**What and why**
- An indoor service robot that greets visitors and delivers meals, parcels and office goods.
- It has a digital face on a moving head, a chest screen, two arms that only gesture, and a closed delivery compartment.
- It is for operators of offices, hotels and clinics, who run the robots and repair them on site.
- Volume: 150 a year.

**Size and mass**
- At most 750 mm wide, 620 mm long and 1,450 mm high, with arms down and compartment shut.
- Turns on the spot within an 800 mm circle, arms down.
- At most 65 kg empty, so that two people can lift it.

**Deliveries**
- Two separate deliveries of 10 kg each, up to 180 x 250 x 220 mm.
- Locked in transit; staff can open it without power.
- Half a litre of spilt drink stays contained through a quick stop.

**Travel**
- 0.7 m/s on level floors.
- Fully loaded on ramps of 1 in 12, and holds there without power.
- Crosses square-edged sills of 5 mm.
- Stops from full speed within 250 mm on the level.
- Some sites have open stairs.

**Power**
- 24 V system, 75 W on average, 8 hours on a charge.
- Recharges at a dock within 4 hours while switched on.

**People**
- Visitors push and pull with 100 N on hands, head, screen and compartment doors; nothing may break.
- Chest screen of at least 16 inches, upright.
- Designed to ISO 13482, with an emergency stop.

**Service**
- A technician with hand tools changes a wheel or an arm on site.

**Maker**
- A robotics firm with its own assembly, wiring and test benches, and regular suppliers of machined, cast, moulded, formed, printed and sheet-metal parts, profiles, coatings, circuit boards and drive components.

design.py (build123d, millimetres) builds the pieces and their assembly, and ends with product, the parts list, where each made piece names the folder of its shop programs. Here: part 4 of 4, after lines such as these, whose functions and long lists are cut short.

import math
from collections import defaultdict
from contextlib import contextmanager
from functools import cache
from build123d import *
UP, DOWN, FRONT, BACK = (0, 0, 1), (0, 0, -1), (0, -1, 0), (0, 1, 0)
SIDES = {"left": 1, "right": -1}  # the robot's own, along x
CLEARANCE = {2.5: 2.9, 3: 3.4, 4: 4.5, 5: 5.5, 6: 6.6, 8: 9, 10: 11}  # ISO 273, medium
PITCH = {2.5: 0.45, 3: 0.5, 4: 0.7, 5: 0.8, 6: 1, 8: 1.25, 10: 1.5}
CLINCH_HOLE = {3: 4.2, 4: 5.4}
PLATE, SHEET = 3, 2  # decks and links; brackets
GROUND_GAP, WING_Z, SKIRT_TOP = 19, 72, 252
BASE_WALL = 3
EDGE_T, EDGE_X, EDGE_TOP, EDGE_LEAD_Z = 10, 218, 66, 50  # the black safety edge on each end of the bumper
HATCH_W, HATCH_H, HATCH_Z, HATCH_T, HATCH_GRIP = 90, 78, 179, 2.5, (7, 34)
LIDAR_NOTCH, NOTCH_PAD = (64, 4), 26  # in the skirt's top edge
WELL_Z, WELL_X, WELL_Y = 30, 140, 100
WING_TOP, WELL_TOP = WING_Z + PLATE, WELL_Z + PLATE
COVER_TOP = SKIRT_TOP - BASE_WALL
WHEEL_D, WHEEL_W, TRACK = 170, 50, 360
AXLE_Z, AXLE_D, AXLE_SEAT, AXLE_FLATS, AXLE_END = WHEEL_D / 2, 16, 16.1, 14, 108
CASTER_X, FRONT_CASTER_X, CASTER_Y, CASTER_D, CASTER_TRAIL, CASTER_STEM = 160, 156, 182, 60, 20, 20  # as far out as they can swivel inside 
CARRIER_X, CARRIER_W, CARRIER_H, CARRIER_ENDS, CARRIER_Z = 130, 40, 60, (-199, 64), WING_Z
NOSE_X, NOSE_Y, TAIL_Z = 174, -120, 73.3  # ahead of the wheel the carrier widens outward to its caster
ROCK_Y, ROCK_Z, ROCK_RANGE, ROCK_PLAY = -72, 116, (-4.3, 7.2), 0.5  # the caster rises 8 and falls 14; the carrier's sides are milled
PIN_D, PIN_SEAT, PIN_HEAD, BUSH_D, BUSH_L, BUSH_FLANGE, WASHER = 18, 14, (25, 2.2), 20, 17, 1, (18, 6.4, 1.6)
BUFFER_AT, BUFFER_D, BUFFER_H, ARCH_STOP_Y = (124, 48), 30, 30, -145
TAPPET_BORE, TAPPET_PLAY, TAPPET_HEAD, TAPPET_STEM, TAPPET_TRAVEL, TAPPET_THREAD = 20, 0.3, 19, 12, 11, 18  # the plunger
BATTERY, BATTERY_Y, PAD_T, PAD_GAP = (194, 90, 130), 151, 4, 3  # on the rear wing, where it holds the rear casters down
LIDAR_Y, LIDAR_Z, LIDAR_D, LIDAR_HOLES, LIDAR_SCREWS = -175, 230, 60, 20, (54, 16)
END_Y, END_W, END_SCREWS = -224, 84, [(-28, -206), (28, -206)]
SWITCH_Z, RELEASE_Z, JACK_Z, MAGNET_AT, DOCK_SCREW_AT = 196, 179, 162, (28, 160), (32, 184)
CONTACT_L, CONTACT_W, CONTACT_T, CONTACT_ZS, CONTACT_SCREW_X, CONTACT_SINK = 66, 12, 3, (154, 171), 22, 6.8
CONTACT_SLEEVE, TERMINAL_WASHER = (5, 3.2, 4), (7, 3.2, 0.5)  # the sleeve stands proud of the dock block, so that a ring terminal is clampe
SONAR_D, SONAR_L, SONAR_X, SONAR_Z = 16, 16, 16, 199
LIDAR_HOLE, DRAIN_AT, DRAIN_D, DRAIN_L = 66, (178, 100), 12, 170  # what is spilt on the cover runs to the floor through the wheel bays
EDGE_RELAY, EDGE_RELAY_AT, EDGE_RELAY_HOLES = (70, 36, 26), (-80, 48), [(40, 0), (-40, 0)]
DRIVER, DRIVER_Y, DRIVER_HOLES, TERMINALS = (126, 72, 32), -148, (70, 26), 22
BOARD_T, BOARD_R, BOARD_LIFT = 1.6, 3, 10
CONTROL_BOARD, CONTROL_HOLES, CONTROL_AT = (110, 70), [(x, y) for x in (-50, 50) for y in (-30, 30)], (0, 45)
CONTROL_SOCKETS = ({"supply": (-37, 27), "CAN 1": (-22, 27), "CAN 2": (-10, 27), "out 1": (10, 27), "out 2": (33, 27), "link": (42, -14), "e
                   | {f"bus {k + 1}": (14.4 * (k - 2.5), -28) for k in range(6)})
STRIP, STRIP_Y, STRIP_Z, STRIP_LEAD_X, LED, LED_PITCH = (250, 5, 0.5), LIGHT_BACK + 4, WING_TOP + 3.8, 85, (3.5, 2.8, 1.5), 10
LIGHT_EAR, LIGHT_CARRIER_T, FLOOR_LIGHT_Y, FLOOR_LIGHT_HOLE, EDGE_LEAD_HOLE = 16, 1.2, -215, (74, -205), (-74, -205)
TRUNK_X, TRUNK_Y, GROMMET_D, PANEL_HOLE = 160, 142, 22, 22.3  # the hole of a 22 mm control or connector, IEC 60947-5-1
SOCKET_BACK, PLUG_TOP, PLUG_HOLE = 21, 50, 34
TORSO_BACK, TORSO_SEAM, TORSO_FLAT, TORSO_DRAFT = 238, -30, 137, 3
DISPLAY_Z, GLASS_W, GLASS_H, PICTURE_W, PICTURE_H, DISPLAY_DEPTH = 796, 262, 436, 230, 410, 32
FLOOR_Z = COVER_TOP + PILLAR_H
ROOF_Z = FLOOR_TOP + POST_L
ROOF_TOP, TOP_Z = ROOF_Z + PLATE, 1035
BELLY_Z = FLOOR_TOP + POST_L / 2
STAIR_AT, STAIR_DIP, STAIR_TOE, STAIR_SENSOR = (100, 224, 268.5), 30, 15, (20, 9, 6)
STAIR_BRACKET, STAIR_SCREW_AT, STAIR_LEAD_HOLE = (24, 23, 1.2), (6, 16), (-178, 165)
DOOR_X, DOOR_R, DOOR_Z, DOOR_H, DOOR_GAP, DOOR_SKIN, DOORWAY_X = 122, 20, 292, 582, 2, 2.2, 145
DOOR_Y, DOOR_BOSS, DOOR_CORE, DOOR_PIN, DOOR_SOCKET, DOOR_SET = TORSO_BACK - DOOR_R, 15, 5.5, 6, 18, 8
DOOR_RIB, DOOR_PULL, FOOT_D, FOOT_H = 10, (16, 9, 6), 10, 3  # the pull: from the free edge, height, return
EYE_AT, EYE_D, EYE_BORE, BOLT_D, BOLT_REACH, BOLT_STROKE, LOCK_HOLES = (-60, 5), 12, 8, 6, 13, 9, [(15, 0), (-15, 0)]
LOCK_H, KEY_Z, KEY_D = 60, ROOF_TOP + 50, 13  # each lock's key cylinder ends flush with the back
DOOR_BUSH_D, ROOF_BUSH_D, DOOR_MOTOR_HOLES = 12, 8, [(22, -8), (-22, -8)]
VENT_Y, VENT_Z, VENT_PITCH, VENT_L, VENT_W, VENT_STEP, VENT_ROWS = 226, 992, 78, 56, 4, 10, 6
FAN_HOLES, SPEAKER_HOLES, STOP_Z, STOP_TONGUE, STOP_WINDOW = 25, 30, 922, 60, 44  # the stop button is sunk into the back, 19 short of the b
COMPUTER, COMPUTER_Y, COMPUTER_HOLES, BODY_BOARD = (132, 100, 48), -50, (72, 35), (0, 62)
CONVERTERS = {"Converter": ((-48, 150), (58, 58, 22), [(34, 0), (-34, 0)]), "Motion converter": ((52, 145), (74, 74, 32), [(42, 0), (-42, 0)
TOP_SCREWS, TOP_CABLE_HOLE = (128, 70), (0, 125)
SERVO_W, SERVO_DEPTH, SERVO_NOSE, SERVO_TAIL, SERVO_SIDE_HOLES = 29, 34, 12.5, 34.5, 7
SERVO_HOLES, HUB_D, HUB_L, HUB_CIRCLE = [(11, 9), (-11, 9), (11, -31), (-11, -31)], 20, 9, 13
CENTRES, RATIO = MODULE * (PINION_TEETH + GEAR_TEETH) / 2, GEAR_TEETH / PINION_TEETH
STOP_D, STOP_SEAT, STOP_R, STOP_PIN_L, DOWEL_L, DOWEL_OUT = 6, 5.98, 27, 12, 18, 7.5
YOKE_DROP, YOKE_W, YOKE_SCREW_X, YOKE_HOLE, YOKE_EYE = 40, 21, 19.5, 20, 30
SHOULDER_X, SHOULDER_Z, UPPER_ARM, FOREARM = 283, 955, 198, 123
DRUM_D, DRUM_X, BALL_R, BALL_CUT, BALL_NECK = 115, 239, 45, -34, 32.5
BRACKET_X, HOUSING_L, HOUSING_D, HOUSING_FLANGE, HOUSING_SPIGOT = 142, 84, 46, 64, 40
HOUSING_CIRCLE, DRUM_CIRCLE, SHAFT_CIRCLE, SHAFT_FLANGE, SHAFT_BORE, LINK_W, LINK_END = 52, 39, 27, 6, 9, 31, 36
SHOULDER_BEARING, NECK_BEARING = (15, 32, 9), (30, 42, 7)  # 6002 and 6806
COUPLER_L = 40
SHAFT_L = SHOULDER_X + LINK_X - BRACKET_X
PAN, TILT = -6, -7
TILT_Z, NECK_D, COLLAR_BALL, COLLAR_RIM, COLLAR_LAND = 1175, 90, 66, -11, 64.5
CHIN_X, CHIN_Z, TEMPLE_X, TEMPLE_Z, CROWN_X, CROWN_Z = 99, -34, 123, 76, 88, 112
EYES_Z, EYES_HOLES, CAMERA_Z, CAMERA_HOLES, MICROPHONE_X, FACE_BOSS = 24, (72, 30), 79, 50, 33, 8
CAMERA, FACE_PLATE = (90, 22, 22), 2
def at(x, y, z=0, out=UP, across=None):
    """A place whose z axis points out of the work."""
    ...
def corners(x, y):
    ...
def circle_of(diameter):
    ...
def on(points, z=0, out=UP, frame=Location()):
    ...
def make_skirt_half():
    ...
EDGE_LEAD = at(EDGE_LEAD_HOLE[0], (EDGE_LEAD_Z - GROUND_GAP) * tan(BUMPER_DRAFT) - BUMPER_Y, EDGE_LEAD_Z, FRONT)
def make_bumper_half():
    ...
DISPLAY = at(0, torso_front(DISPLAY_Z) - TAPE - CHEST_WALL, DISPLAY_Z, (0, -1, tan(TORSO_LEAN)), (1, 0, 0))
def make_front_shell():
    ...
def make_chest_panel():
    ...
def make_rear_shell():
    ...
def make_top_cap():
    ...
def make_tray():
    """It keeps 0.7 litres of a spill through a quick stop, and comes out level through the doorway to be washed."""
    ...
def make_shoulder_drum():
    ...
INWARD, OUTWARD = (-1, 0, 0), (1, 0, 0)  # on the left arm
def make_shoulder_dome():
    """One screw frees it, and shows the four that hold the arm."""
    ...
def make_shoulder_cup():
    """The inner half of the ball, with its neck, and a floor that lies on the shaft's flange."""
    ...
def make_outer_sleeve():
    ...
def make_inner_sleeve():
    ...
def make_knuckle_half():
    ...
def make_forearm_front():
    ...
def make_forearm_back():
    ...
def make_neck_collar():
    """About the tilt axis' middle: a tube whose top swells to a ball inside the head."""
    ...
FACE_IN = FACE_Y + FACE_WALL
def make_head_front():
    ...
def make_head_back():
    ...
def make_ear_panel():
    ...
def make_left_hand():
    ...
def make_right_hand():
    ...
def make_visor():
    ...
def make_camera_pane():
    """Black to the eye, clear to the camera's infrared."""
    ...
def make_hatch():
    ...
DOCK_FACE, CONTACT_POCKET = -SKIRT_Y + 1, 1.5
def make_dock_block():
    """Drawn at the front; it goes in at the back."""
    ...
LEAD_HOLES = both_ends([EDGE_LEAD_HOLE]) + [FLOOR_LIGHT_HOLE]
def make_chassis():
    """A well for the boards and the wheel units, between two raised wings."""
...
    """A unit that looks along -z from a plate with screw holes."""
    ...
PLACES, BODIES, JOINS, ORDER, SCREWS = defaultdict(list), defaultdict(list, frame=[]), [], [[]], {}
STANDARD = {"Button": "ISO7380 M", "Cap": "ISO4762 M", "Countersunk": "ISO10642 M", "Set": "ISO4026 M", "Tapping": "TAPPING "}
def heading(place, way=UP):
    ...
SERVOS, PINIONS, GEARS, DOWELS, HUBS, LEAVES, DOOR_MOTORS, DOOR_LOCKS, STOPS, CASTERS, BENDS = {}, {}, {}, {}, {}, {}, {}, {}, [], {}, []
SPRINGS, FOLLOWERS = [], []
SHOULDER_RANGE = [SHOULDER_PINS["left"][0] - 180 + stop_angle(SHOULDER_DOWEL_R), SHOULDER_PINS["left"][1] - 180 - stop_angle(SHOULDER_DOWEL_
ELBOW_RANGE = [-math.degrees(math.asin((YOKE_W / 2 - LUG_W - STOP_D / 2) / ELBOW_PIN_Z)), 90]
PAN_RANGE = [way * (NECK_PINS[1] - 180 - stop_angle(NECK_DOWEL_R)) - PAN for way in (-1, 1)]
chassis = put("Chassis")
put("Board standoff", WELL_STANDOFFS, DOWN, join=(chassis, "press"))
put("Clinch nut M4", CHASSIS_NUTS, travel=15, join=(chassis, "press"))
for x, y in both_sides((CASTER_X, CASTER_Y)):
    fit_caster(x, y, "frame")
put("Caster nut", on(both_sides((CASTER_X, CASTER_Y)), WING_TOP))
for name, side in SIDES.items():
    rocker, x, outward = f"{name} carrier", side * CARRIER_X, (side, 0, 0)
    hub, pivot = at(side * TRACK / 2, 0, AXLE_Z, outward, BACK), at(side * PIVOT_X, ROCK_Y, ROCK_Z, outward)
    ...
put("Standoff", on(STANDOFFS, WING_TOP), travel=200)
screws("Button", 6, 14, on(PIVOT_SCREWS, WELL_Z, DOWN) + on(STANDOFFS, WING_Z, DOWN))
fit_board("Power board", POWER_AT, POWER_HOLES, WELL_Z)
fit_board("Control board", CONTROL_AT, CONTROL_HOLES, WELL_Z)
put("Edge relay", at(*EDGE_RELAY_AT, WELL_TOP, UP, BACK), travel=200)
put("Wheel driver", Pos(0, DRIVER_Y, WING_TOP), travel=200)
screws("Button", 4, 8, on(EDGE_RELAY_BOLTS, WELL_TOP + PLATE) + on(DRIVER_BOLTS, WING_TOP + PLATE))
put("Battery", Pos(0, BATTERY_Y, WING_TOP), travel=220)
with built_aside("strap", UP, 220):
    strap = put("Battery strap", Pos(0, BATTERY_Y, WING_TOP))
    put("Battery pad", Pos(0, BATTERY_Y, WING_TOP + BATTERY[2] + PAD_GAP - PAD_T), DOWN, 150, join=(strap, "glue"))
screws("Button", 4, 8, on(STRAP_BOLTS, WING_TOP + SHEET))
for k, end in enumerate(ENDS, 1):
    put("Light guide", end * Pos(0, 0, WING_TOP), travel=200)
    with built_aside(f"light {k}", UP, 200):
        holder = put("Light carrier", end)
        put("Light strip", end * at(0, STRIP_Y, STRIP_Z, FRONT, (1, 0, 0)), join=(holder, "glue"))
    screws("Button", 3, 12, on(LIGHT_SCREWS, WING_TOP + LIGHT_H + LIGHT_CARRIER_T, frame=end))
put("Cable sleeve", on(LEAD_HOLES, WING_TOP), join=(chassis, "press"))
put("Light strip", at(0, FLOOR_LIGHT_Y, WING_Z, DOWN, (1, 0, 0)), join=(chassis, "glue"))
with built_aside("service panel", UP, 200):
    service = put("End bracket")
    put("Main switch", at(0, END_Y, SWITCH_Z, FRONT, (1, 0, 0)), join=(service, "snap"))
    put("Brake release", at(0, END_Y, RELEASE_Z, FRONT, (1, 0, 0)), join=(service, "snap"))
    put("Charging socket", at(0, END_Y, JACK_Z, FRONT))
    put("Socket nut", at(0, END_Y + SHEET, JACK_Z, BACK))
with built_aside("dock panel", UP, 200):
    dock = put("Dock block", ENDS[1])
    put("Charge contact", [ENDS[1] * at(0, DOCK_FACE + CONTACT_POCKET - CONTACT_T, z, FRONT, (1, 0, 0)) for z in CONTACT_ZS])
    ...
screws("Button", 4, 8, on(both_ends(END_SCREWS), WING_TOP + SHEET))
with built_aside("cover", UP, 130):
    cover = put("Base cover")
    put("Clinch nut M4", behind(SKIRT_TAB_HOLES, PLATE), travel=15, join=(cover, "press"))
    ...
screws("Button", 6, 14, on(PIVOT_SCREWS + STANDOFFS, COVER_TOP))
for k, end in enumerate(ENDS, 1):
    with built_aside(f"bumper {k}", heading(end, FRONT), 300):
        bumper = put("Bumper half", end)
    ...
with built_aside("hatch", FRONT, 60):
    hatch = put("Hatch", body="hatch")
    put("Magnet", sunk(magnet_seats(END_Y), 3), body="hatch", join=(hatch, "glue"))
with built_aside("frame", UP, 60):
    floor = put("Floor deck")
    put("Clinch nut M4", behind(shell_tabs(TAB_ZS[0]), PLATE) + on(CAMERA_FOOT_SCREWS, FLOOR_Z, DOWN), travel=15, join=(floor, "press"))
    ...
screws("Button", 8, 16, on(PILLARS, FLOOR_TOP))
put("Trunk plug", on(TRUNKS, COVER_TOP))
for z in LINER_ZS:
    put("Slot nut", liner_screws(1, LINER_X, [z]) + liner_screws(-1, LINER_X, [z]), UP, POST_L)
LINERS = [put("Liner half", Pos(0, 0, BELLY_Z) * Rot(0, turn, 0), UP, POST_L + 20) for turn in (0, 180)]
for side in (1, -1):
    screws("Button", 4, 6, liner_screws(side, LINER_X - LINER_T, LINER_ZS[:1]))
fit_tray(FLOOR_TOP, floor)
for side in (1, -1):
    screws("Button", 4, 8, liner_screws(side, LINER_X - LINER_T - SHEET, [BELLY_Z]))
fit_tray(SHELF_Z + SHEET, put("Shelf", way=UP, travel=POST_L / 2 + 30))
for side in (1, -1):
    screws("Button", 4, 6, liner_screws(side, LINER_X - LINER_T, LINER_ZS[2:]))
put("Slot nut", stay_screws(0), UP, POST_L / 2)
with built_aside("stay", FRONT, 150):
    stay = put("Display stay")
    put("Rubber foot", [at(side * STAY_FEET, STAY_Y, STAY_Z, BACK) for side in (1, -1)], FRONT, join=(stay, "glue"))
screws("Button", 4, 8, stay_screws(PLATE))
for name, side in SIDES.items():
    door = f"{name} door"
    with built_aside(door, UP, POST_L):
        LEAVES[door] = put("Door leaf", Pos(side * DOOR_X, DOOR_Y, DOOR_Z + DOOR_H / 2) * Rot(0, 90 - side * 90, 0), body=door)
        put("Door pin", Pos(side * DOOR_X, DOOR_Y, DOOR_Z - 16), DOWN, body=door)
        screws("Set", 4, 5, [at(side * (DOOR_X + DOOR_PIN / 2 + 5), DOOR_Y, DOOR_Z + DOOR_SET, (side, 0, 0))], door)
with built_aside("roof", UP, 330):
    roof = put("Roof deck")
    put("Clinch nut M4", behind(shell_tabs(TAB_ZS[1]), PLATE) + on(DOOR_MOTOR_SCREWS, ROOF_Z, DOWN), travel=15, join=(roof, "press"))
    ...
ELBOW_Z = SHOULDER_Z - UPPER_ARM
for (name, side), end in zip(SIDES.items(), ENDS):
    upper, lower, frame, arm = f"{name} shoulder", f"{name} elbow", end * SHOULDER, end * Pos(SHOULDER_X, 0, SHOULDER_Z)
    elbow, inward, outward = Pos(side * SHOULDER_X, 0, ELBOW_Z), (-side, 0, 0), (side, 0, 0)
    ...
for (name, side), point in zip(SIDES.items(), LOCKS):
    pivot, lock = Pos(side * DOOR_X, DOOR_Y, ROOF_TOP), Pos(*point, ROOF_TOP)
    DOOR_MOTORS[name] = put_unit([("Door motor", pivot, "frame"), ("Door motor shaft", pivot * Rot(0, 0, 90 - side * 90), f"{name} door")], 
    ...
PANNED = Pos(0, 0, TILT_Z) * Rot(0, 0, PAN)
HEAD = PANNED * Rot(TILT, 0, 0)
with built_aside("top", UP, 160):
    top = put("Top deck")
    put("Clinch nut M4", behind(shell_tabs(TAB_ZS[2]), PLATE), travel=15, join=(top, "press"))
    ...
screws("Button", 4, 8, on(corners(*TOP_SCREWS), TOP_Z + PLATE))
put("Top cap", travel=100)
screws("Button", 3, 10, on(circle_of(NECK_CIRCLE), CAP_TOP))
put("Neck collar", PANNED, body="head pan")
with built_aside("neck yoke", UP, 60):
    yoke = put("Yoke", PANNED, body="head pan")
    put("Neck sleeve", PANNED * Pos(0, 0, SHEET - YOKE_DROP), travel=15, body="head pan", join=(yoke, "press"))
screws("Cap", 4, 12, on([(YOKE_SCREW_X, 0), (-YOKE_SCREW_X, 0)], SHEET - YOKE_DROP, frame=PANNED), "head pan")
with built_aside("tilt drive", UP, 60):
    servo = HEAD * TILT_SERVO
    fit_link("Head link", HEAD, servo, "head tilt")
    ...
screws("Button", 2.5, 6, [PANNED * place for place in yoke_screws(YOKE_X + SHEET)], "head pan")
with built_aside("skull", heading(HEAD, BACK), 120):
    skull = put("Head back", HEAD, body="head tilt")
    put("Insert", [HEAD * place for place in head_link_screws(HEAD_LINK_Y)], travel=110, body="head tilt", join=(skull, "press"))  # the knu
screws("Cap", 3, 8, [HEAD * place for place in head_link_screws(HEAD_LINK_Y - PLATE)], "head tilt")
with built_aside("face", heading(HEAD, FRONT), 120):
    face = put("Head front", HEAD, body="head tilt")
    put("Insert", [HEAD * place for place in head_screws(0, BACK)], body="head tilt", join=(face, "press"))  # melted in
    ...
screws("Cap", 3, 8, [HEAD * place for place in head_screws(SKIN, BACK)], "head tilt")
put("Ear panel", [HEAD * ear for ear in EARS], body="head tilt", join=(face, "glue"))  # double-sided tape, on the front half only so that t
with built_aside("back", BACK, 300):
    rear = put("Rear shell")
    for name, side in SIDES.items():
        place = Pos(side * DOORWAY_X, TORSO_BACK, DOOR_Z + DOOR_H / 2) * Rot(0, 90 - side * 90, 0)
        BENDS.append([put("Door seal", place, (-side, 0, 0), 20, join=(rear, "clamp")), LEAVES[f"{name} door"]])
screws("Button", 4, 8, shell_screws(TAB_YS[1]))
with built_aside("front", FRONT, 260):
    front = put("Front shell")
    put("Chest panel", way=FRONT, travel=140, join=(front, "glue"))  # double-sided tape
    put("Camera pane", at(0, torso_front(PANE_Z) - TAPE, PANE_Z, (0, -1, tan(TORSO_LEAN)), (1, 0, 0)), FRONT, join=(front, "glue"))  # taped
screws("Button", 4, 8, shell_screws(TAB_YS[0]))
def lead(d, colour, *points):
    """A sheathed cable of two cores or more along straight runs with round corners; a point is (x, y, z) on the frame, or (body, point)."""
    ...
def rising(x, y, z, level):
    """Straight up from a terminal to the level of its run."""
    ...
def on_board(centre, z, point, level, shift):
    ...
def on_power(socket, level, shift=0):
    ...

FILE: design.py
def on_base(socket, level, shift=0):
    return on_board(CONTROL_AT, WELL_Z, CONTROL_SOCKETS[socket], level, shift)


def on_body(socket, level, shift=0):
    return on_board(BODY_BOARD, ROOF_Z, CONTROL_SOCKETS[socket], level, shift)


def on_driver(x, level):
    return rising(x, DRIVER_Y + DRIVER[1] / 2 - TERMINALS / 2, WING_TOP + DRIVER[2], level)


def on_relay(x, y, level):
    return rising(EDGE_RELAY_AT[0] + x, EDGE_RELAY_AT[1] + y, WELL_TOP + EDGE_RELAY[2], level)


def at_stair_sensor(k, side):
    """From one of its two ends, and back under the deck; they are daisy-chained."""
    end = (STAIR_BACK * Pos(side * STAIR_SENSOR[0] / 2, 0, STAIR_SENSOR[2] / 2)).position
    return [(STAIR_FEET[k] * Pos(point)).position for point in (end, end + Vector(side * 12, 0, 0), (end.X + side * 12, -32, -6))]


def on_computer(x, level):
    return rising(x, COMPUTER_Y + COMPUTER[1] / 2 - TERMINALS / 2, ROOF_TOP + COMPUTER[2], level)


def on_converter(piece, x, level):
    centre, size, _ = CONVERTERS[piece]
    return rising(centre[0] + x, centre[1] + size[1] / 2 - TERMINALS / 2, ROOF_TOP + size[2], level)


def to_socket(side, x, y, level):
    """Past the battery's corner, and up into the trunk socket of one side."""
    return [(side * 90, 70, level), (side * TRUNK_X + x, TRUNK_Y + y, level), (side * TRUNK_X + x, TRUNK_Y + y, COVER_TOP - SOCKET_BACK)]


def from_plug(side, x, y, level):
    """From the trunk plug, beside the liner and through the roof's grommet."""
    return rising(side * TRUNK_X + x, TRUNK_Y + y, COVER_TOP + PLUG_TOP, level)


def past_battery(lane, x, y, level):
    """Along its side, and in behind it."""
    return [(lane, 85, level), (lane, y, level), (x, y, level)]


def to_light(side, level):
    return turned_to(side, (STRIP_LEAD_X, -208, level), (STRIP_LEAD_X, -208, STRIP_Z), (STRIP_LEAD_X, STRIP_Y, STRIP_Z))


def to_edge(side):
    return turned_to(side, (*EDGE_LEAD_HOLE, EDGE_LEAD_Z), tuple(EDGE_LEAD.position))


def in_head(*points):
    return [("head tilt", (HEAD * Pos(point)).position) for point in points]


def up_the_neck(x, y):
    return [(x, y, TOP_Z - 45), (x, y, TOP_Z), ("head pan", (PANNED * Pos(x, y, -YOKE_DROP + 11)).position)]


def turned_to(side, *points):
    return [(side * x, side * y, z) for x, y, z in points]


# Rails; 24 V stands for the pack's 21 to 29.4 V, which everything on these rails bears
#   Battery, 25.2 V, 50 A from its BMS, 48 A at most drawn: to the power board, where every branch has its own fuse.
#     Its gauge reports charge and current to the base's control board; the robot stays put while a charger is plugged in.
#   Dock, 29.4 V, 10 A, 15 A fuse: behind a relay that the base's board closes only while docked, so the bare contacts are dead otherwise. Switched on, it charges in 3.7 hours.
#   Socket, 29.4 V, 3 A, 5 A fuse and a diode: charges it overnight when it is switched off.
#   Logic, 24 V, 7.5 A fuse, behind the main switch: the base's control board (lights, sonars, stair sensors, CAN), the edge relay, the relays' coils, and the first converter.
#   Drive, 24 V, 30 A fuse, behind the wheel relay: the wheel driver (2 x 15 A; it takes Hall sensors and encoders, and has an output for each brake).
#   Release, 24 V, 3 A fuse, ahead of the main switch: the brakes' coils, 0.7 A each. Diodes on the power board join it to the driver's brake outputs.
#   Computer, 12 V, 10 A, first converter: the domain controller, whose ports feed displays, both cameras, lidar, fan and speakers.
#   Motion, 12 V, 25 A, second converter, behind the motion relay and a 15 A fuse: the body's control board, which draws 19 A at most:
#     an RS485 socket with a 3 A fuse for each servo (2.3 A at stall), a 2 A bridge with encoder inputs for each door, and 0.6 A for each lock.
#   CAN runs from the wheel driver through both control boards to the computer; the two at its ends terminate it. The doors find their zero against the stop.
# Stopping
#   The stop button and the edge relay each have one contact in the wheel driver's quick-stop input, and one in the feed of a latch on the power board; no processor lies in either loop.
#     The quick stop ramps down at 1.6 m/s2 with 7.5 N m at most: from 0.8 m/s in 0.5 s and 200 mm, or 310 mm with 77 kg down 7 degrees, where the robot keeps to 0.5 m/s anyway.
#     When the latch drops, arms, head and doors are dead at once, the wheels 0.6 s later, and the computer stays on.
#     Letting the button out starts nothing. The base's board sets the latch again at a touch on the screen, unless a drive still answers on CAN (a welded relay).
#   The edge relay opens when either safety edge is pressed or broken. An edge gives 10 mm, so the lidar slows the robot to 0.15 m/s within 0.5 m of anything in its way.
#   Without power the wheels' springs apply their brakes, 6 N m each: 141 N against the 92 N of 77 kg on 7 degrees. The locks stay shut, and open to the staff's key.
#   The brake release behind the hatch frees both wheels for pushing, with the main switch on or off; its second pole opens the latch's feed, so that nothing drives meanwhile.
#     The robot shuts down with 5 % of its charge left for this, and a charger in the socket feeds it too.
#   The floor camera sees a stair or a low obstacle from 2 m. The four stair sensors back it up at full speed, ahead and behind; reversing is limited to 0.2 m/s.
#   The servos' clutches and the doors' give way to a hand; the elbows' current is limited to 1 N m, which is 30 N in the crook.
# Torso and arms unplug at the trunk plugs and the arm couplers, and moulded USB plugs pass the neck. Other plugs, ring terminals and the ties to posts and decks are not drawn
CABLES = [
    lead(8, "red", (-60, BATTERY_Y - BATTERY[1] / 2, 90), (-60, 40, 90), *on_power("battery", 90)[::-1]),
    lead(3, "blue", (60, BATTERY_Y - BATTERY[1] / 2, 100), (60, 50, 100), *on_base("bus 6", 100)[::-1]),
    lead(7, "red", *on_power("wheels", 135), *on_driver(-20, 135)[::-1]),
    lead(4, "red", *on_power("switch", SWITCH_Z), (0, -175, SWITCH_Z), (0, END_Y + 17.1, SWITCH_Z)),
    lead(4, "red", *on_power("socket", JACK_Z), (0, -175, JACK_Z), (0, END_Y + 13, JACK_Z)),
    lead(3, "red", *on_power("board", 115), *on_base("supply", 115)[::-1]),
    lead(4, "yellow", *on_power("link", 90), *on_base("link", 90)[::-1]),
    lead(3, "blue", *on_base("CAN 1", 120), *on_driver(15, 120)[::-1]),
    lead(3.5, "white", *on_base("out 1", 125, 3), *to_light(1, 125)),
    lead(3.5, "white", *on_base("out 1", 130, -3), (*FLOOR_LIGHT_HOLE, 130), (*FLOOR_LIGHT_HOLE, 54), (45, FLOOR_LIGHT_Y, 54), (45, FLOOR_LIGHT_Y, WING_Z - STRIP[2])),
    lead(3.5, "white", *on_base("out 2", 145), *past_battery(-110, -STRIP_LEAD_X, 208, 145)[:2], *to_light(-1, 145)),
    lead(3, "black", *on_relay(8, -26, 90), (-60, -40, 90), (*EDGE_LEAD_HOLE, 90), *to_edge(1)),
    lead(3, "black", *on_relay(8, 26, 78), (0, 92, 78), (110, 92, 150), (110, LEAD_HOLES[1][1], 150), (*LEAD_HOLES[1], 150), *to_edge(-1)),
    lead(3, "grey", *on_relay(8, -14, 75), *on_base("edge 1", 75)[::-1]),
    lead(3, "grey", *on_relay(8, -4, 80), *on_base("edge 2", 80)[::-1]),
    lead(4, "yellow", *on_relay(-8, -14, 140), (20, -20, 140), (40, -22, 74), *on_power("edges", 74)[::-1]),
    lead(3, "yellow", *on_relay(-8, -26, 140), *on_driver(-34, 140)[::-1]),
    lead(4, "red", *on_power("release", RELEASE_Z), (0, -175, RELEASE_Z), (0, END_Y + 17.1, RELEASE_Z)),
    lead(4, "red", *on_power("brakes", 155), *on_driver(3, 155)[::-1]),
    lead(3, "grey", *on_base("bus 3", 110), (-108, 90, 110), (-125, 160, 110), *to_socket(-1, -3, 6, 110)[1:]),
    lead(3, "grey", *from_plug(-1, -3, 6, 325), (*STAIR_LEAD_HOLE, 325), (*STAIR_LEAD_HOLE, FLOOR_Z - 12), (-140, 160, FLOOR_Z - 6), *at_stair_sensor(3, -1)[::-1]),
    lead(3, "grey", *at_stair_sensor(3, 1), *at_stair_sensor(2, -1)[::-1]),
    lead(3, "grey", *at_stair_sensor(2, 1), (125, 150, FLOOR_Z - 6), (125, -150, FLOOR_Z - 6), *at_stair_sensor(1, -1)[::-1]),
    lead(3, "grey", *at_stair_sensor(1, 1), *at_stair_sensor(0, -1)[::-1]),
    lead(5, "red", *on_power("logic", 210), *to_socket(-1, 3, -3, 210)),
    lead(5, "red", *on_power("motion", 105), *to_socket(-1, 2, 4, 105)),
    lead(4, "yellow", *on_power("stop", 205), *to_socket(-1, -4, 0, 205)),
    lead(3, "yellow", *on_driver(32, 175), *to_socket(1, -3, 4, 175)),
    lead(3, "blue", *on_base("CAN 2", 215), *to_socket(1, -3, -2, 215)[1:]),
    lead(4, "black", (0, LIDAR_Y + LIDAR_D / 2 - 2, LIDAR_Z + 7), (0, -120, LIDAR_Z + 7), (10, -60, 195), *to_socket(1, 3, 2, 195)),
    lead(5, "red", *from_plug(-1, 3, -3, 925), *on_converter("Converter", -14, 925)[::-1]),
    lead(5, "red", *from_plug(-1, 2, 4, 935), *on_converter("Motion converter", -14, 935)[::-1]),
    lead(4, "yellow", *from_plug(-1, -4, 0, 930), (-4, 115, 930), (-4, 160, STOP_Z), (-4, VENT_Y - 40, STOP_Z)),
    lead(3, "yellow", *from_plug(1, -3, 4, 920), (40, 130, 920), (4, 160, STOP_Z), (4, VENT_Y - 40, STOP_Z)),
    lead(3, "blue", *from_plug(1, -3, -2, 930), *on_body("CAN 2", 930)[::-1]),
    lead(4, "black", *from_plug(1, 3, 2, 960), (70, 130, 960), *on_computer(56, 960)[::-1]),
    lead(5, "red", *on_converter("Converter", 14, 965), *on_computer(20, 965)[::-1]),
    lead(6, "red", *on_converter("Motion converter", 14, 935), *on_body("supply", 935)[::-1]),
    lead(3, "blue", *on_body("CAN 1", 955), *on_computer(-20, 955)[::-1]),
    lead(6, "black", *on_computer(-42, 972), (DISPLAY * Pos(-42, 174, -50)).position, (DISPLAY * Pos(-42, 174, -14)).position),
    lead(4, "black", *[(FLOOR_CAMERA * Pos(-30, 0, z)).position for z in (14.5, 45)], (105, -164, 480), (105, -164, 945), (60, -90, 945), *on_computer(62, 945)[::-1]),
    lead(3.5, "black", *on_computer(32, VENT_Z), (32, 150, VENT_Z), (0, 180, VENT_Z), (0, VENT_Y - PLATE - 15, VENT_Z)),
    lead(4, "grey", *on_body("bus 3", 940), (*TOP_CABLE_HOLE, 975), (*TOP_CABLE_HOLE, TOP_Z + 22), (0, CENTRES + SERVO_TAIL, TOP_Z + 22)),
    lead(4, "grey", *on_body("bus 4", 945), (0, 3, 970), *up_the_neck(0, 3)[1:], *in_head((-6, 36, -18), (-8, 34, 60), (-8, 0, 60), (-8, 0, SERVO_TAIL))),
    lead(3.5, "black", *on_computer(-6, 955), *up_the_neck(-2.4, -1.6), *in_head((-10, -42, -12), (-14, -62, EYES_Z - 14), (-14, FACE_IN + 12.5, EYES_Z - 14))),
    lead(3.5, "black", *on_computer(6, 955), *up_the_neck(2.4, -1.6), *in_head((10, -42, -12), (14, -50, CAMERA_Z), (14, FACE_IN + 22.5, CAMERA_Z))),
]
for (name, side), contact_z, lock, (door, shoulder, elbow, sonar) in zip(SIDES.items(), CONTACT_ZS, LOCKS, (("out 2", "bus 6", "bus 5", "bus 2"), ("out 1", "bus 1", "bus 2", "bus 1"))):
    servo_x, tail, coupler = BRACKET_X + PLATE + SERVO_DEPTH / 2, CENTRES + SERVO_TAIL, BRACKET_X + SHAFT_L + PLATE
    CABLES += [
        lead(7, "black", (f"{name} carrier", (side * AXLE_END, 0, AXLE_Z)), (f"{name} carrier", (side * 70, 0, AXLE_Z)), (side * 70, -72, AXLE_Z), (side * 70, -72, 150), *on_driver(side * 48, 150)[::-1]),
        lead(2.5, "red" if side > 0 else "black", *on_power("dock", JACK_Z, 2.5 * side), *past_battery(2 * side - 116, side * 1.6, 207 - 2 * side, JACK_Z), (side * 1.6, 8 - END_Y, JACK_Z),
             (side * (CONTACT_SCREW_X - 1.6), -DOCK_FACE - 10, contact_z)),
        lead(3, "grey", *on_base(sonar, SONAR_Z), *past_battery(side * 110, side * SONAR_X, 208, SONAR_Z), (side * SONAR_X, -DOCK_FACE - SONAR_L, SONAR_Z)),
        lead(3.5, "black", *on_computer(side * 50 - 6, VENT_Z), (side * VENT_PITCH, 160, VENT_Z), (side * VENT_PITCH, VENT_Y - PLATE - 24, VENT_Z)),
        lead(3.5, "grey", *on_body(door, 922), (side * DOOR_X, 124, 922), (side * DOOR_X, 124, ROOF_TOP + 13), (side * DOOR_X, DOOR_Y - 73, ROOF_TOP + 13)),
        lead(3, "yellow", *on_body("link", 940, 2.5 * side), (lock[0], 175, 940), (lock[0], 190, 954), *rising(*lock, ROOF_TOP + LOCK_H, 954)[::-1]),
        lead(4, "grey", *on_body(shoulder, 915), (side * 98, 30, 915), *turned_to(side, (100, 78, 911), (servo_x, 78, 911), (servo_x, tail + 28, 911), (servo_x, tail + 28, SHOULDER_Z), (servo_x, tail, SHOULDER_Z))),
        lead(4, "grey", *on_body(elbow, SHOULDER_Z), (side * 80, 0, SHOULDER_Z), (side * (BRACKET_X + SHOULDER_START), 0, SHOULDER_Z), (f"{name} shoulder", (side * (coupler - COUPLER_L), 0, SHOULDER_Z))),
        lead(4, "grey", *[(f"{name} shoulder", (side * x, 0, z)) for x, z in ((coupler + 1, SHOULDER_Z), (SHOULDER_X, SHOULDER_Z), (SHOULDER_X, ELBOW_Z + SERVO_TAIL))]),
    ]


# ---------------------------------------------------------------- Pieces and joints

def threads(places, d, depth):
    return [{"male": False, "d": d, "pitch": PITCH[d], "from": list(place.position), "to": list((place * Pos(0, 0, -depth)).position)} for place in places]


def thread(male, d, pitch, start, end):
    return [{"male": male, "d": d, "pitch": pitch, "from": [0, 0, start], "to": [0, 0, end]}]


def bought(name, grams, finish, material=None, tapped=None):
    return {"bought": name, "grams": grams, "finish": finish} | ({"material": material} if material else {}) | ({"threads": tapped} if tapped else {})


STEEL, STRONG_STEEL, ALUMINIUM, BAR = "mild steel S235", "structural steel S355", "aluminium 5052-H32", "aluminium 6061-T6"
MADE = {
    ("ABS", "white paint"): ["Skirt half", "Front shell", "Rear shell"],
    ("ABS", "white plastic"): ["Shoulder cup", "Shoulder dome", "Inner sleeve", "Outer sleeve", "Knuckle half", "Forearm front", "Forearm back", "Ear panel", "Tray"],
    ("ABS", "black plastic"): ["Bumper half", "Chest panel", "Top cap", "Shoulder drum", "Neck collar", "Head front", "Head back"],
    ("PA12", "white paint"): ["Left hand", "Right hand", "Hatch"],
    ("PA12", "black paint"): ["Dock block"],
    ("acrylic", "#10161f plastic"): ["Visor"],
    ("acrylic", "black plastic"): ["Camera pane"],
    ("acrylic", "#ffb070 plastic"): ["Light guide"],
    ("acetal (POM)", "white plastic"): ["Door bush"],
    ("spring steel", "steel"): ["Rocker spring"],
    ("copper", "nickel"): ["Charge contact"],
    (STEEL, "zinc steel"): ["Chassis", "Battery strap", "Lidar bracket", "End bracket", "Floor deck", "Camera bracket", "Shoulder bracket"],
    (STRONG_STEEL, "zinc steel"): ["Axle cap", "Yoke"],
    ("free-cutting steel 11SMnPb30", "zinc steel"): ["Pillar", "Spring plunger"],
    ("steel C45", "blackened steel"): ["Pivot pin", "Shoulder shaft", "Pinion"],
    (ALUMINIUM, "aluminium"): ["Base cover", "Roof deck", "Top deck", "Display stay", "Head link", "Right head link", "Forearm plate", "Liner half", "Shelf", "Drip ledge", "Light carrier", "Stair bracket"],
    (BAR, "aluminium"): ["Wheel carrier", "Right wheel carrier", "Pivot post", "Standoff", "Shoulder housing", "Arm link", "Arm spacer", "Neck housing", "Neck shaft"],
    ("aluminium 7075-T6", "aluminium"): ["Shoulder gear", "Neck gear"],
    ("aluminium 6063-T6", "aluminium"): ["Frame post"],
    ("aluminium 6063-T6", "white paint"): ["Door leaf"],
    ("FR4", "green"): ["Power board", "Control board"],
}
HAND_FORCE = 100  # a visitor's push or pull
HUB_MOTOR, CASTER = "6.5 inch hub servo motor 24 V 150 W with Hall sensors, 4096-count encoder and 6 N m power-off brake", "twin-wheel swivel caster 60 mm, M10 stem, 40 kg"
SERVO = "bus servo 12 V 350:1, 2 N m rated, 4 N m stall, two hubs, 5 N m overload clutch, 12-bit encoder on the output"
GEARMOTOR, LOCK = "DC motor with worm gearbox 12 V 6 rpm 1.5 N m with encoder and 2.5 N m slip clutch", "solenoid bolt 12 V 0.6 A, 9 mm stroke, shut by its spring, with key override"
MONITOR, STOP = "18.5 inch open-frame touch monitor 12 V 15 W, VESA 100", "emergency stop button 22 mm, 2 NC, 5 A"
BUSH_COLOUR = "#e8d890 plastic"
BOUGHT = {
    "Hub stator": bought(HUB_MOTOR, 2100, "steel", "steel"),
    "Hub wheel": bought(HUB_MOTOR, 1400, "black rubber"),
    "Caster stem": bought(CASTER, 60, "zinc steel", "steel", thread(True, 10, 1.5, WING_Z, WING_Z + CASTER_STEM)),
    "Caster fork": bought(CASTER, 80, "dark grey plastic"),
    "Caster wheel": bought(CASTER, 110, "dark grey plastic"),
    "Caster nut": {"bought": "ISO7040 M10"},
    "Pivot bush": bought("flanged polymer plain bush 18 x 20 x 17, flange 26", 2, BUSH_COLOUR, "acetal (POM)"),
    "Pivot washer": bought("large washer ISO 7093, 6.4 x 18 x 1.6", 3, "zinc steel", "steel"),
    "Rubber buffer": bought("rubber buffer 30 x 30 with a female M6", 35, "black rubber", "rubber", threads([at(0, 0, 0, DOWN)], 6, 7)),
    "Safety edge": bought("self-adhesive pressure-sensitive safety edge 47 x 10, 520 long, 8k2 end resistor", 160, "black rubber", "rubber"),
    "Trunk socket": bought("keyed circular panel socket M22 with its gasket, IP67, 10 poles, 15 A", 25, "black plastic", tapped=thread(True, 22, 1, -11, 0) + thread(True, 22, 1, 2, 12)),
    "Trunk plug": bought("keyed circular cable plug M22, IP67, 10 poles, 15 A", 30, "black plastic", tapped=thread(False, 22, 1, 3, 13)),
    "Trunk nut": bought("panel nut M22 x 1", 4, "black plastic", tapped=thread(False, 22, 1, 0, 5)),
    "Battery": bought("lithium-ion battery pack 25.2 V 26 Ah with protection board (BMS), thermistor and RS485 gauge, 50 A", 3950, "#2a62b8 plastic"),
    "Battery pad": bought("self-adhesive foam pad 110 x 30 x 4", 3, "black", "foam"),
    "Wheel driver": bought("two-channel hub servo driver 24 V, 2 x 15 A, CAN, quick-stop input, two brake outputs", 450, "black paint"),
    "Edge relay": bought("two-channel safety relay 24 V 2 W for 8k2 safety edges, two safety contacts 2 A and two signal contacts", 110, "yellow plastic"),
    "Stair sensor": bought("self-adhesive infrared time-of-flight sensor 24 V 0.3 W, 2 m, 100 Hz, RS485", 3, "black plastic"),
    "Lidar seal": bought("rubber grommet 66 x 59 for 3 mm sheet", 8, "black rubber", "rubber NBR"),
    "Drain hose": bought("silicone hose 12 x 9, 170 long", 10, "light grey plastic", "silicone"),
    "Notch pad": bought("self-adhesive rubber pad 64 x 26 x 3", 6, "black rubber", "rubber EPDM"),
    "Lidar": bought("2D lidar 5 V 2 W, 25 m", 180, "black plastic", tapped=threads(on(corners(LIDAR_HOLES, LIDAR_HOLES), 0, DOWN), 3, 8)),
    "Light strip": bought("self-adhesive constant-current LED strip 250 x 5, 24 V 2 W, red and amber", 5, "#ff4020 plastic"),
    "Main switch": {"bought": "SWITCH rocker"},
    "Brake release": bought("double-pole changeover rocker switch 21 x 15, 6 A", 6, "red plastic"),
    "Charging socket": {"bought": "JACK 5.5x2.1"},
    "Socket nut": {"bought": "ISO4035 M8x1"},
    "Lock nut": {"bought": "ISO10511 M3"},
    "Contact sleeve": bought("nickel-plated brass spacer sleeve 5 x 3.2 x 4", 0.4, "nickel", "brass"),
    "Terminal washer": {"bought": "ISO7089 M3"},
    "Rubber foot": {"bought": f"FOOT {FOOT_D}x{FOOT_H}"},
    "Sonar": bought("ultrasonic sensor 16 mm in rubber sleeve, 24 V, RS485", 12, "dark grey plastic", "rubber"),
    "Magnet": {"bought": "MAGNET 10x3"},
    "Grommet": bought("rubber grommet 22 x 18 for 3 mm sheet", 2, "black rubber", "rubber"),
    "Cable sleeve": bought("rubber cable bush 8 x 6", 0.2, "black rubber", "rubber"),
    "Neck sleeve": bought("slit rubber cable bush 20 x 17", 0.7, "black rubber", "rubber"),
    "Shaft sleeve": bought("slit rubber cable bush 9 x 7", 0.2, "black rubber", "rubber"),
    "Arm coupler": bought("keyed in-line connector 8.5 mm, 4 poles, 3 A, moulded in rubber", 5, "black rubber", "rubber"),
    "Hub bush": bought("polymer plain bush 20 x 22 x 3", 0.3, BUSH_COLOUR, "acetal (POM)"),
    "Yoke bush": bought("polymer plain bush 20 x 22 x 9", 0.8, BUSH_COLOUR, "acetal (POM)"),
    "Circlip": bought("circlip DIN 471, 12 x 1", 0.5, "blackened steel", "spring steel") | {"flexible": True},
    "Stop dowel": {"bought": f"ISO2338 {STOP_D}x{DOWEL_L}"},
    "Stop pin": {"bought": f"ISO2338 {STOP_D}x{STOP_PIN_L}"},
    "Elbow pin": bought("self-clinching pin 6 x 12", 3, "zinc steel", "steel"),
    "Board standoff": {"bought": f"STANDOFF M3x{BOARD_LIFT}"},
    "Clinch nut M3": {"bought": "CLINCH M3"},
    "Clinch nut M4": {"bought": "CLINCH M4"},
    "Insert": {"bought": "INSERT M3x6"},
    "Slot nut": bought("T-slot nut M4 with sprung ball, slot 6", 3, "zinc steel", "steel", thread(False, 4, 0.7, -0.6, -5.2)),
    "Door pin": {"bought": "ISO2338 6x32"},
    "Door motor": bought(GEARMOTOR, 180, "zinc"),
    "Door motor shaft": bought(GEARMOTOR, 10, "steel", "steel"),
    "Roof bush": bought("flanged polymer plain bush 6 x 8 x 4, flange 12", 0.2, BUSH_COLOUR, "acetal (POM)"),
    "Door lock": bought(LOCK, 100, "zinc steel", "steel"),
    "Door lock bolt": bought(LOCK, 14, "steel", "steel"),
    "Door seal": bought("EPDM edge trim with a 14 mm lip, for 2.5 mm sheet, 580 long", 25, "black rubber", "rubber EPDM"),
    "Computer": bought("domain controller 12 V 25 W with Wi-Fi, 4G, inertial unit and audio amplifier", 750, "dark grey paint", "aluminium", threads(on(corners(*COMPUTER_HOLES), 0, DOWN), 4, 6)),
    "Converter": bought("DC-DC converter 24 V to 12 V 10 A", 130, "aluminium", "aluminium", threads(on(CONVERTERS["Converter"][2], 0, DOWN), 4, 6)),
    "Motion converter": bought("DC-DC converter 24 V to 12 V 25 A", 300, "aluminium", "aluminium", threads(on(CONVERTERS["Motion converter"][2], 0, DOWN), 4, 6)),
    "Chest display": bought(MONITOR, 2500, "#0b1018 plastic", tapped=threads(on(corners(50, 50), -DISPLAY_DEPTH, DOWN), 4, 10)),
    "Chest screen": bought(MONITOR, 400, "#bfeaf8 plastic"),  # the lit part of the same unit
    "Fan": bought("fan 60 x 15, 12 V 1.5 W", 35, "black plastic"),
    "Speaker": bought("speaker 50 mm, 4 ohm 5 W", 70, "black"),
    "Stop switch": bought(STOP, 30, "yellow plastic", tapped=thread(True, 22, 1, 0, -14)),
    "Stop button": bought(STOP, 10, "red plastic"),
    "Stop nut": bought("panel nut M22 x 1", 4, "black plastic", tapped=thread(False, 22, 1, 0, 5)),
    "Servo case": bought(SERVO, 70, "black plastic", tapped=threads(on(SERVO_HOLES) + SERVO_BACK + SERVO_SIDES, 2.5, 7)),
    "Servo output": bought(SERVO, 20, "aluminium", "aluminium", threads([place for hub in SERVO_HUBS for place in on(circle_of(HUB_CIRCLE), frame=hub)], 2.5, 7)),
    "Shoulder bearing outer ring": {"bought": "BEARING 6002"},
    "Shoulder bearing inner ring": {"bought": "BEARING 6002"},
    "Neck bearing outer ring": bought("sealed ball bearing 6806, 30 x 42 x 7", 14, "steel", "bearing steel 100Cr6"),
    "Neck bearing inner ring": bought("sealed ball bearing 6806, 30 x 42 x 7", 10, "steel", "bearing steel 100Cr6"),
    "Face display": bought("5.5 inch display module 5 V 2 W", 95, "#bfeaf8 plastic"),
    "Depth camera": bought("depth camera with microphone array, USB 5 V 2.5 W", 75, "dark grey plastic"),
}


def hinge(name, parent, place, axis, reach=None, moves=None):
    return {"name": name, "type": "hinge", "on": parent, "moves": moves or name, "at": list(place), "axis": list(axis)} | ({"range": reach} if reach else {})


def servo_drive(joint, ratio=1, speed=60):
    gain = ratio * (0.95 if ratio > 1 else 1)
    return {"joint": joint, "by": SERVOS[joint], "rated": 2 * gain, "peak": 4 * gain, "speed": speed}


JOINTS = [hinge("head pan", "frame", PANNED.position, UP, PAN_RANGE),
          hinge("head tilt", "head pan", PANNED.position, heading(PANNED, (1, 0, 0)), [-15 - TILT, 15 - TILT])]
JOINTS.append({"name": "hatch", "type": "slide", "on": "frame", "moves": "hatch", "at": [0, END_Y, HATCH_Z], "axis": FRONT, "range": [0, 60], "loose": True})  # its magnets stick to the bracket

DRIVES = [servo_drive("head pan", RATIO), servo_drive("head tilt", speed=45)]
for name, side in SIDES.items():
    JOINTS += [hinge(f"{name} suspension", "frame", (side * CARRIER_X, ROCK_Y, ROCK_Z), (1, 0, 0), list(ROCK_RANGE), f"{name} carrier") | {"holds_by": "load"},  # it follows the floor
               {"name": f"{name} plunger", "type": "slide", "on": f"{name} carrier", "moves": f"{name} plunger", "at": [side * BUFFER_AT[0], BUFFER_AT[1], TAIL_Z], "axis": UP, "range": [0, TAPPET_TRAVEL]},
               hinge(f"{name} wheel", f"{name} carrier", (side * TRACK / 2, 0, AXLE_Z), (1, 0, 0)),
               hinge(f"{name} shoulder", "frame", (side * SHOULDER_X, 0, SHOULDER_Z), (-1, 0, 0), SHOULDER_RANGE),
               hinge(f"{name} elbow", f"{name} shoulder", (side * SHOULDER_X, 0, ELBOW_Z), (-1, 0, 0), ELBOW_RANGE),
               {"name": f"{name} lock", "type": "slide", "on": "frame", "moves": f"{name} lock", "at": [side * LOCKS[0][0], LOCKS[0][1], ROOF_TOP], "axis": UP, "range": [0, BOLT_STROKE]},
               hinge(f"{name} door", "frame", (side * DOOR_X, DOOR_Y, BELLY_Z), (0, 0, -side), [0, 90]) | {"after": {f"{name} lock": BOLT_STROKE}}]
    DRIVES += [{"joint": f"{name} wheel", "by": HUBS[name], "rated": 5, "peak": 13, "speed": 540, "brake": True},
               {"joint": f"{name} door", "by": DOOR_MOTORS[name], "rated": 1.5, "peak": 2.5, "speed": 36},
               {"joint": f"{name} lock", "by": DOOR_LOCKS[name], "rated": 3, "peak": 5, "speed": 150},
               servo_drive(f"{name} shoulder", RATIO), servo_drive(f"{name} elbow")]
for joint, (pinion, servo) in PINIONS.items():
    JOINTS.append(hinge(f"{joint} pinion", "frame", servo.position, UP if joint == "head pan" else (-1, 0, 0)))
for k, (x, y, body, _) in CASTERS.items():
    JOINTS += [hinge(f"caster {k}", body, (x, y, WING_Z - 8), UP), hinge(f"caster wheel {k}", f"caster {k}", (x, y + CASTER_TRAIL, CASTER_D / 2), (1, 0, 0))]


if __name__ == "__main__":
    def copies(piece, shape):
        return [place * shape for place in PLACES[piece]]

    assembly = Compound(children=[
        *copies("Chassis", make_chassis()),  # Chassis
        *copies("Board standoff", tube(CLINCH_HOLE[3], 3, BOARD_LIFT)),  # Board standoff
        *copies("Clinch nut M4", make_clinch_nut(4)),  # Clinch nut M4
        *copies("Caster stem", make_caster_stem()),  # Caster stem
        *copies("Caster fork", make_caster_fork()),  # Caster fork
        *copies("Caster wheel", make_caster_wheel()),  # Caster wheel
        *copies("Caster nut", make_lock_nut(10, 16, 8.4, 11.4)),  # Caster nut
        *copies("Rubber buffer", make_rubber_buffer()),  # Rubber buffer
        *copies("Wheel carrier", make_wheel_carrier()),  # Wheel carrier
        *copies("Right wheel carrier", make_right_wheel_carrier()),  # Right wheel carrier
        *copies("Rocker spring", make_rocker_spring()),  # Rocker spring
        *copies("Spring plunger", make_spring_plunger()),  # Spring plunger
        *copies("Pivot bush", make_flanged_bush(PIN_D, BUSH_D, BUSH_L, 26)),  # Pivot bush
        *copies("Pivot pin", make_pivot_pin()),  # Pivot pin
        *copies("Pivot post", make_pivot_post()),  # Pivot post
        *copies("Pivot washer", tube(*WASHER)),  # Pivot washer
        *copies("Hub stator", make_hub_stator()),  # Hub stator
        *copies("Hub wheel", make_hub_wheel()),  # Hub wheel
        *copies("Axle cap", make_axle_cap()),  # Axle cap
        *copies("Standoff", make_standoff()),  # Standoff
        *copies("Battery pad", make_block(110, 30, PAD_T)),  # Battery pad
        *copies("Battery", make_block(*BATTERY, 6)),  # Battery
        *copies("Battery strap", make_battery_strap()),  # Battery strap
        *copies("Wheel driver", make_cased_unit(*DRIVER, corners(*DRIVER_HOLES), CLEARANCE[4], fins=12)),  # Wheel driver
        *copies("Edge relay", make_cased_unit(*EDGE_RELAY, EDGE_RELAY_HOLES, CLEARANCE[4])),  # Edge relay
        *copies("Power board", make_power_board()),  # Power board
        *copies("Control board", make_control_board()),  # Control board
        *copies("Light guide", make_light_guide()),  # Light guide
        *copies("Light carrier", make_light_carrier()),  # Light carrier
        *copies("Light strip", make_light_strip()),  # Light strip
        *copies("Sonar", make_round(-SONAR_L, [(SONAR_D + 0.6, 0), (SONAR_D + 3, 1.5)])),  # Sonar
        *copies("Cable sleeve", make_sleeve(8, 6)),  # Cable sleeve
        *copies("End bracket", make_end_bracket()),  # End bracket
        *copies("Main switch", make_rocker_switch()),  # Main switch
        *copies("Brake release", make_rocker_switch()),  # Brake release
        *copies("Charging socket", make_socket()),  # Charging socket
        *copies("Socket nut", make_nut(8, 13, 4)),  # Socket nut
        *copies("Dock block", make_dock_block()),  # Dock block
        *copies("Charge contact", make_charge_contact()),  # Charge contact
        *copies("Contact sleeve", tube(*CONTACT_SLEEVE)),  # Contact sleeve
        *copies("Terminal washer", tube(*TERMINAL_WASHER)),  # Terminal washer
        *copies("Lock nut", make_lock_nut(3, 5.5, 2.4, 4)),  # Lock nut
        *copies("Base cover", make_base_cover()),  # Base cover
        *copies("Trunk socket", make_round(-SOCKET_BACK, [(19, -11), (22, 0), (28, 2), (22, 12)])),  # Trunk socket
        *copies("Trunk nut", make_nut(22, 27, 5)),  # Trunk nut
        *copies("Trunk plug", make_round(3, [(28, 21), (22, PLUG_TOP)], [(22, 13), (0, PLUG_TOP)])),  # Trunk plug
        *copies("Grommet", make_grommet(GROMMET_D, GROMMET_D - 4)),  # Grommet
        *copies("Lidar seal", make_grommet(LIDAR_HOLE, LIDAR_D - 1)),  # Lidar seal
        *copies("Drain hose", tube(DRAIN_D - 0.1, DRAIN_D - 3, DRAIN_L)),  # Drain hose
        *copies("Notch pad", make_block(LIDAR_NOTCH[0], NOTCH_PAD, BASE_WALL, 1)),  # Notch pad
        *copies("Lidar bracket", make_lidar_bracket()),  # Lidar bracket
        *copies("Lidar", make_lidar()),  # Lidar
        *copies("Pillar", make_pillar()),  # Pillar
        *copies("Bumper half", make_bumper_half()),  # Bumper half
        *copies("Safety edge", make_safety_edge()),  # Safety edge
        *copies("Skirt half", make_skirt_half()),  # Skirt half
        *copies("Hatch", make_hatch()),  # Hatch
        *copies("Magnet", make_round(0, [(10, 3)])),  # Magnet
        *copies("Floor deck", make_floor_deck()),  # Floor deck
        *copies("Door bush", make_door_bush()),  # Door bush
        *copies("Stair bracket", make_stair_bracket()),  # Stair bracket
        *copies("Stair sensor", make_stair_sensor()),  # Stair sensor
        *copies("Frame post", make_frame_post()),  # Frame post
        *copies("Camera bracket", make_camera_bracket()),  # Camera bracket
        *copies("Slot nut", make_slot_nut()),  # Slot nut
        *copies("Liner half", make_liner_half()),  # Liner half
        *copies("Shelf", make_shelf()),  # Shelf
        *copies("Tray", make_tray()),  # Tray
        *copies("Drip ledge", make_drip_ledge()),  # Drip ledge
        *copies("Display stay", make_display_stay()),  # Display stay
        *copies("Rubber foot", make_rubber_foot()),  # Rubber foot
        *copies("Door leaf", make_door_leaf()),  # Door leaf
        *copies("Door pin", make_round(0, [(DOOR_PIN, 32)])),  # Door pin
        *copies("Roof deck", make_roof_deck()),  # Roof deck
        *copies("Roof bush", make_flanged_bush(DOOR_PIN, ROOF_BUSH_D, 4, 12)),  # Roof bush
        *copies("Door motor", make_door_motor()),  # Door motor
        *copies("Door motor shaft", make_door_motor_shaft()),  # Door motor shaft
        *copies("Door lock", make_door_lock()),  # Door lock
        *copies("Door lock bolt", make_door_lock_bolt()),  # Door lock bolt
        *copies("Computer", make_cased_unit(*COMPUTER, corners(*COMPUTER_HOLES), 4, 6, 14)),  # Computer
        *copies("Converter", make_converter("Converter")),  # Converter
        *copies("Motion converter", make_converter("Motion converter")),  # Motion converter
        *copies("Chest display", make_chest_display()),  # Chest display
        *copies("Chest screen", make_chest_screen()),  # Chest screen
        *copies("Shoulder bracket", make_shoulder_bracket()),  # Shoulder bracket
        *copies("Shoulder housing", make_shoulder_housing()),  # Shoulder housing
        *copies("Stop dowel", make_round(0, [(STOP_D, DOWEL_L)])),  # Stop dowel
        *copies("Hub bush", make_hub_bush(PLATE)),  # Hub bush
        *copies("Shoulder bearing outer ring", make_bearing_ring(SHOULDER_BEARING, True)),  # Shoulder bearing outer ring
        *copies("Shoulder bearing inner ring", make_bearing_ring(SHOULDER_BEARING, False)),  # Shoulder bearing inner ring
        *copies("Servo case", make_servo_case()),  # Servo case
        *copies("Servo output", make_servo_output()),  # Servo output
        *copies("Pinion", make_pinion()),  # Pinion
        *copies("Shoulder drum", make_shoulder_drum()),  # Shoulder drum
        *copies("Shoulder shaft", make_shoulder_shaft()),  # Shoulder shaft
        *copies("Arm coupler", make_arm_coupler()),  # Arm coupler
        *copies("Shaft sleeve", make_sleeve(SHAFT_BORE, 7)),  # Shaft sleeve
        *copies("Shoulder cup", make_shoulder_cup()),  # Shoulder cup
        *copies("Shoulder gear", make_shoulder_gear()),  # Shoulder gear
        *copies("Circlip", make_circlip()),  # Circlip
        *copies("Stop pin", make_round(0, [(STOP_D, STOP_PIN_L)])),  # Stop pin
        *copies("Arm link", make_arm_link()),  # Arm link
        *copies("Yoke bush", make_hub_bush(HUB_L - 0.1)),  # Yoke bush
        *copies("Elbow pin", make_elbow_pin()),  # Elbow pin
        *copies("Clinch nut M3", make_clinch_nut(3)),  # Clinch nut M3
        *copies("Knuckle half", make_knuckle_half()),  # Knuckle half
        *copies("Inner sleeve", make_inner_sleeve()),  # Inner sleeve
        *copies("Outer sleeve", make_outer_sleeve()),  # Outer sleeve
        *copies("Arm spacer", make_arm_spacer()),  # Arm spacer
        *copies("Yoke", make_yoke()),  # Yoke
        *copies("Forearm back", make_forearm_back()),  # Forearm back
        *copies("Forearm plate", make_forearm_plate()),  # Forearm plate
        *copies("Forearm front", make_forearm_front()),  # Forearm front
        *copies("Left hand", make_left_hand()),  # Left hand
        *copies("Shoulder dome", make_shoulder_dome()),  # Shoulder dome
        *copies("Right hand", make_right_hand()),  # Right hand
        *copies("Top deck", make_top_deck()),  # Top deck
        *copies("Fan", make_fan()),  # Fan
        *copies("Speaker", make_speaker()),  # Speaker
        *copies("Neck housing", make_neck_housing()),  # Neck housing
        *copies("Neck bearing outer ring", make_bearing_ring(NECK_BEARING, True)),  # Neck bearing outer ring
        *copies("Neck bearing inner ring", make_bearing_ring(NECK_BEARING, False)),  # Neck bearing inner ring
        *copies("Top cap", make_top_cap()),  # Top cap
        *copies("Neck shaft", make_neck_shaft()),  # Neck shaft
        *copies("Neck collar", make_neck_collar()),  # Neck collar
        *copies("Neck sleeve", make_sleeve(YOKE_HOLE, 17)),  # Neck sleeve
        *copies("Neck gear", make_neck_gear()),  # Neck gear
        *copies("Head link", make_head_link()),  # Head link
        *copies("Right head link", make_right_head_link()),  # Right head link
        *copies("Head back", make_head_back()),  # Head back
        *copies("Insert", make_insert()),  # Insert
        *copies("Head front", make_head_front()),  # Head front
        *copies("Visor", make_visor()),  # Visor
        *copies("Face display", make_face_unit(134, 76, 12, corners(*EYES_HOLES))),  # Face display
        *copies("Depth camera", make_face_unit(*CAMERA, [(CAMERA_HOLES, 0), (-CAMERA_HOLES, 0)])),  # Depth camera
        *copies("Ear panel", make_ear_panel()),  # Ear panel
        *copies("Rear shell", make_rear_shell()),  # Rear shell
        *copies("Door seal", make_door_seal()),  # Door seal
        *copies("Stop switch", make_round(-40, [(20, -14), (22, 0), (30, 6)])),  # Stop switch
        *copies("Stop button", make_stop_button()),  # Stop button
        *copies("Stop nut", make_nut(22, 27, 5)),  # Stop nut
        *copies("Front shell", make_front_shell()),  # Front shell
        *copies("Chest panel", make_chest_panel()),  # Chest panel
        *copies("Camera pane", make_camera_pane()),  # Camera pane
        *copies("Button screw M2.5x6", make_screw("Button", 2.5, 6)),  # Button screw M2.5x6
        *copies("Button screw M2.5x8", make_screw("Button", 2.5, 8)),  # Button screw M2.5x8
        *copies("Button screw M2.5x14", make_screw("Button", 2.5, 14)),  # Button screw M2.5x14
        *copies("Button screw M3x4", make_screw("Button", 3, 4)),  # Button screw M3x4
        *copies("Button screw M3x6", make_screw("Button", 3, 6)),  # Button screw M3x6
        *copies("Button screw M3x8", make_screw("Button", 3, 8)),  # Button screw M3x8
        *copies("Button screw M3x10", make_screw("Button", 3, 10)),  # Button screw M3x10
        *copies("Button screw M3x12", make_screw("Button", 3, 12)),  # Button screw M3x12
        *copies("Button screw M3x22", make_screw("Button", 3, 22)),  # Button screw M3x22
        *copies("Button screw M4x6", make_screw("Button", 4, 6)),  # Button screw M4x6
        *copies("Button screw M4x8", make_screw("Button", 4, 8)),  # Button screw M4x8
        *copies("Button screw M4x10", make_screw("Button", 4, 10)),  # Button screw M4x10
        *copies("Button screw M5x14", make_screw("Button", 5, 14)),  # Button screw M5x14
        *copies("Button screw M5x16", make_screw("Button", 5, 16)),  # Button screw M5x16
        *copies("Button screw M6x8", make_screw("Button", 6, 8)),  # Button screw M6x8
        *copies("Button screw M6x14", make_screw("Button", 6, 14)),  # Button screw M6x14
        *copies("Button screw M8x16", make_screw("Button", 8, 16)),  # Button screw M8x16
        *copies("Cap screw M3x8", make_screw("Cap", 3, 8)),  # Cap screw M3x8
        *copies("Cap screw M3x12", make_screw("Cap", 3, 12)),  # Cap screw M3x12
        *copies("Cap screw M3x45", make_screw("Cap", 3, 45)),  # Cap screw M3x45
        *copies("Cap screw M4x12", make_screw("Cap", 4, 12)),  # Cap screw M4x12
        *copies("Cap screw M6x18", make_screw("Cap", 6, 18)),  # Cap screw M6x18
        *copies("Cap screw M6x35", make_screw("Cap", 6, 35)),  # Cap screw M6x35
        *copies("Countersunk screw M3x16", make_screw("Countersunk", 3, 16)),  # Countersunk screw M3x16
        *copies("Set screw M4x5", make_screw("Set", 4, 5)),  # Set screw M4x5
        *copies("Set screw M5x8", make_screw("Set", 5, 8)),  # Set screw M5x8
        *copies("Tapping screw 2.9x9.5", make_screw("Tapping", 2.9, 9.5)),  # Tapping screw 2.9x9.5
    ])

    product = {
        "name": "Greeter and delivery robot",
        "yearly": 150,
        "pieces": {piece: {"folder": piece.lower().replace(" ", "_"), "material": material, "finish": finish} for (material, finish), pieces in MADE.items() for piece in pieces}
        | BOUGHT | {name: {"bought": f"{STANDARD[kind]}{d}x{length}"} for name, (kind, d, length) in SCREWS.items()},
        "bodies": BODIES,
        "joins": JOINS,
        "joints": JOINTS,
        "stops": STOPS,
        "bends": BENDS,
        "springs": SPRINGS,
        "followers": FOLLOWERS,
        "couples": [{"follows": f"{joint} pinion", "drive": joint, "ratio": -RATIO, "between": [pinion, GEARS[joint]]} for joint, (pinion, _) in PINIONS.items()],
        "drives": DRIVES,
        "rolls": {"along": FRONT, "wheels": [[f"{name} wheel", HUBS[name][1]] for name in SIDES] + [[f"caster wheel {k}", wheel] for k, (*_, wheel) in CASTERS.items()]},
        "tools": [{"on": f"{name.title()} hand-1", "at": [side * SHOULDER_X, 0, ELBOW_Z - FOREARM - 150], "payload_kg": 0} for name, side in SIDES.items()],  # the arms only gesture
        "carries": [{"on": ["Shelf-1"], "newtons": 100}, {"on": ["Floor deck-1"], "newtons": 100}],
        "cables": CABLES,
        "order": ORDER[0],
        "show": [{"move": {"roll": 400, "head pan": -PAN}, "seconds": 1.2},
                 {"light": True, "move": {"left shoulder": 100, "left elbow": 70, "head tilt": 15, "head pan": 35}, "seconds": 1.2},
                 {"move": {"left shoulder": 40, "left elbow": 45, "right shoulder": 60, "right elbow": 60, "head tilt": -5, "head pan": -25}, "seconds": 1.2},
                 {"move": {"left lock": BOLT_STROKE, "right lock": BOLT_STROKE}, "seconds": 0.1},
                 {"move": {"left door": 90, "right door": 90, "left shoulder": 0, "left elbow": 0, "right shoulder": 0, "right elbow": 0, "head pan": 0, "head tilt": 0}, "seconds": 1.6},
                 {"move": {"left door": 0, "right door": 0, "roll": 0}, "seconds": 1.4},
                 {"move": {"left lock": 0, "right lock": 0}, "seconds": 0.1}],
        "spec": {"size": [2 * (SHOULDER_X + BALL_R), None, 1300],
                 "grams": 57000,
                 "volts": 24, "watts": 75, "run_hours": 8,
                 "loads": [{"on": "Left hand-1", "newtons": HAND_FORCE, "way": OUTWARD, "at": [SHOULDER_X, 0, ELBOW_Z - FOREARM - 60]},
                           {"on": "Right hand-1", "newtons": HAND_FORCE, "way": BACK, "at": [-SHOULDER_X, 0, ELBOW_Z - FOREARM - 60]},  # the clutches slip, and the end stops take it
                           {"on": "Head front-1", "newtons": HAND_FORCE, "way": INWARD, "at": [TEMPLE_X, -20, TILT_Z + TEMPLE_Z]},  # as a knock; on a base 450 wide, a steady 70 to 80 N here tips it
                           {"on": "Chest display-1", "newtons": HAND_FORCE, "way": BACK, "at": list((DISPLAY * Pos(0, -PICTURE_H / 2)).position)},
                           {"on": "Door leaf-1", "newtons": HAND_FORCE, "way": FRONT, "at": [DOOR_RIB, TORSO_BACK, BELLY_Z]}]},
    }
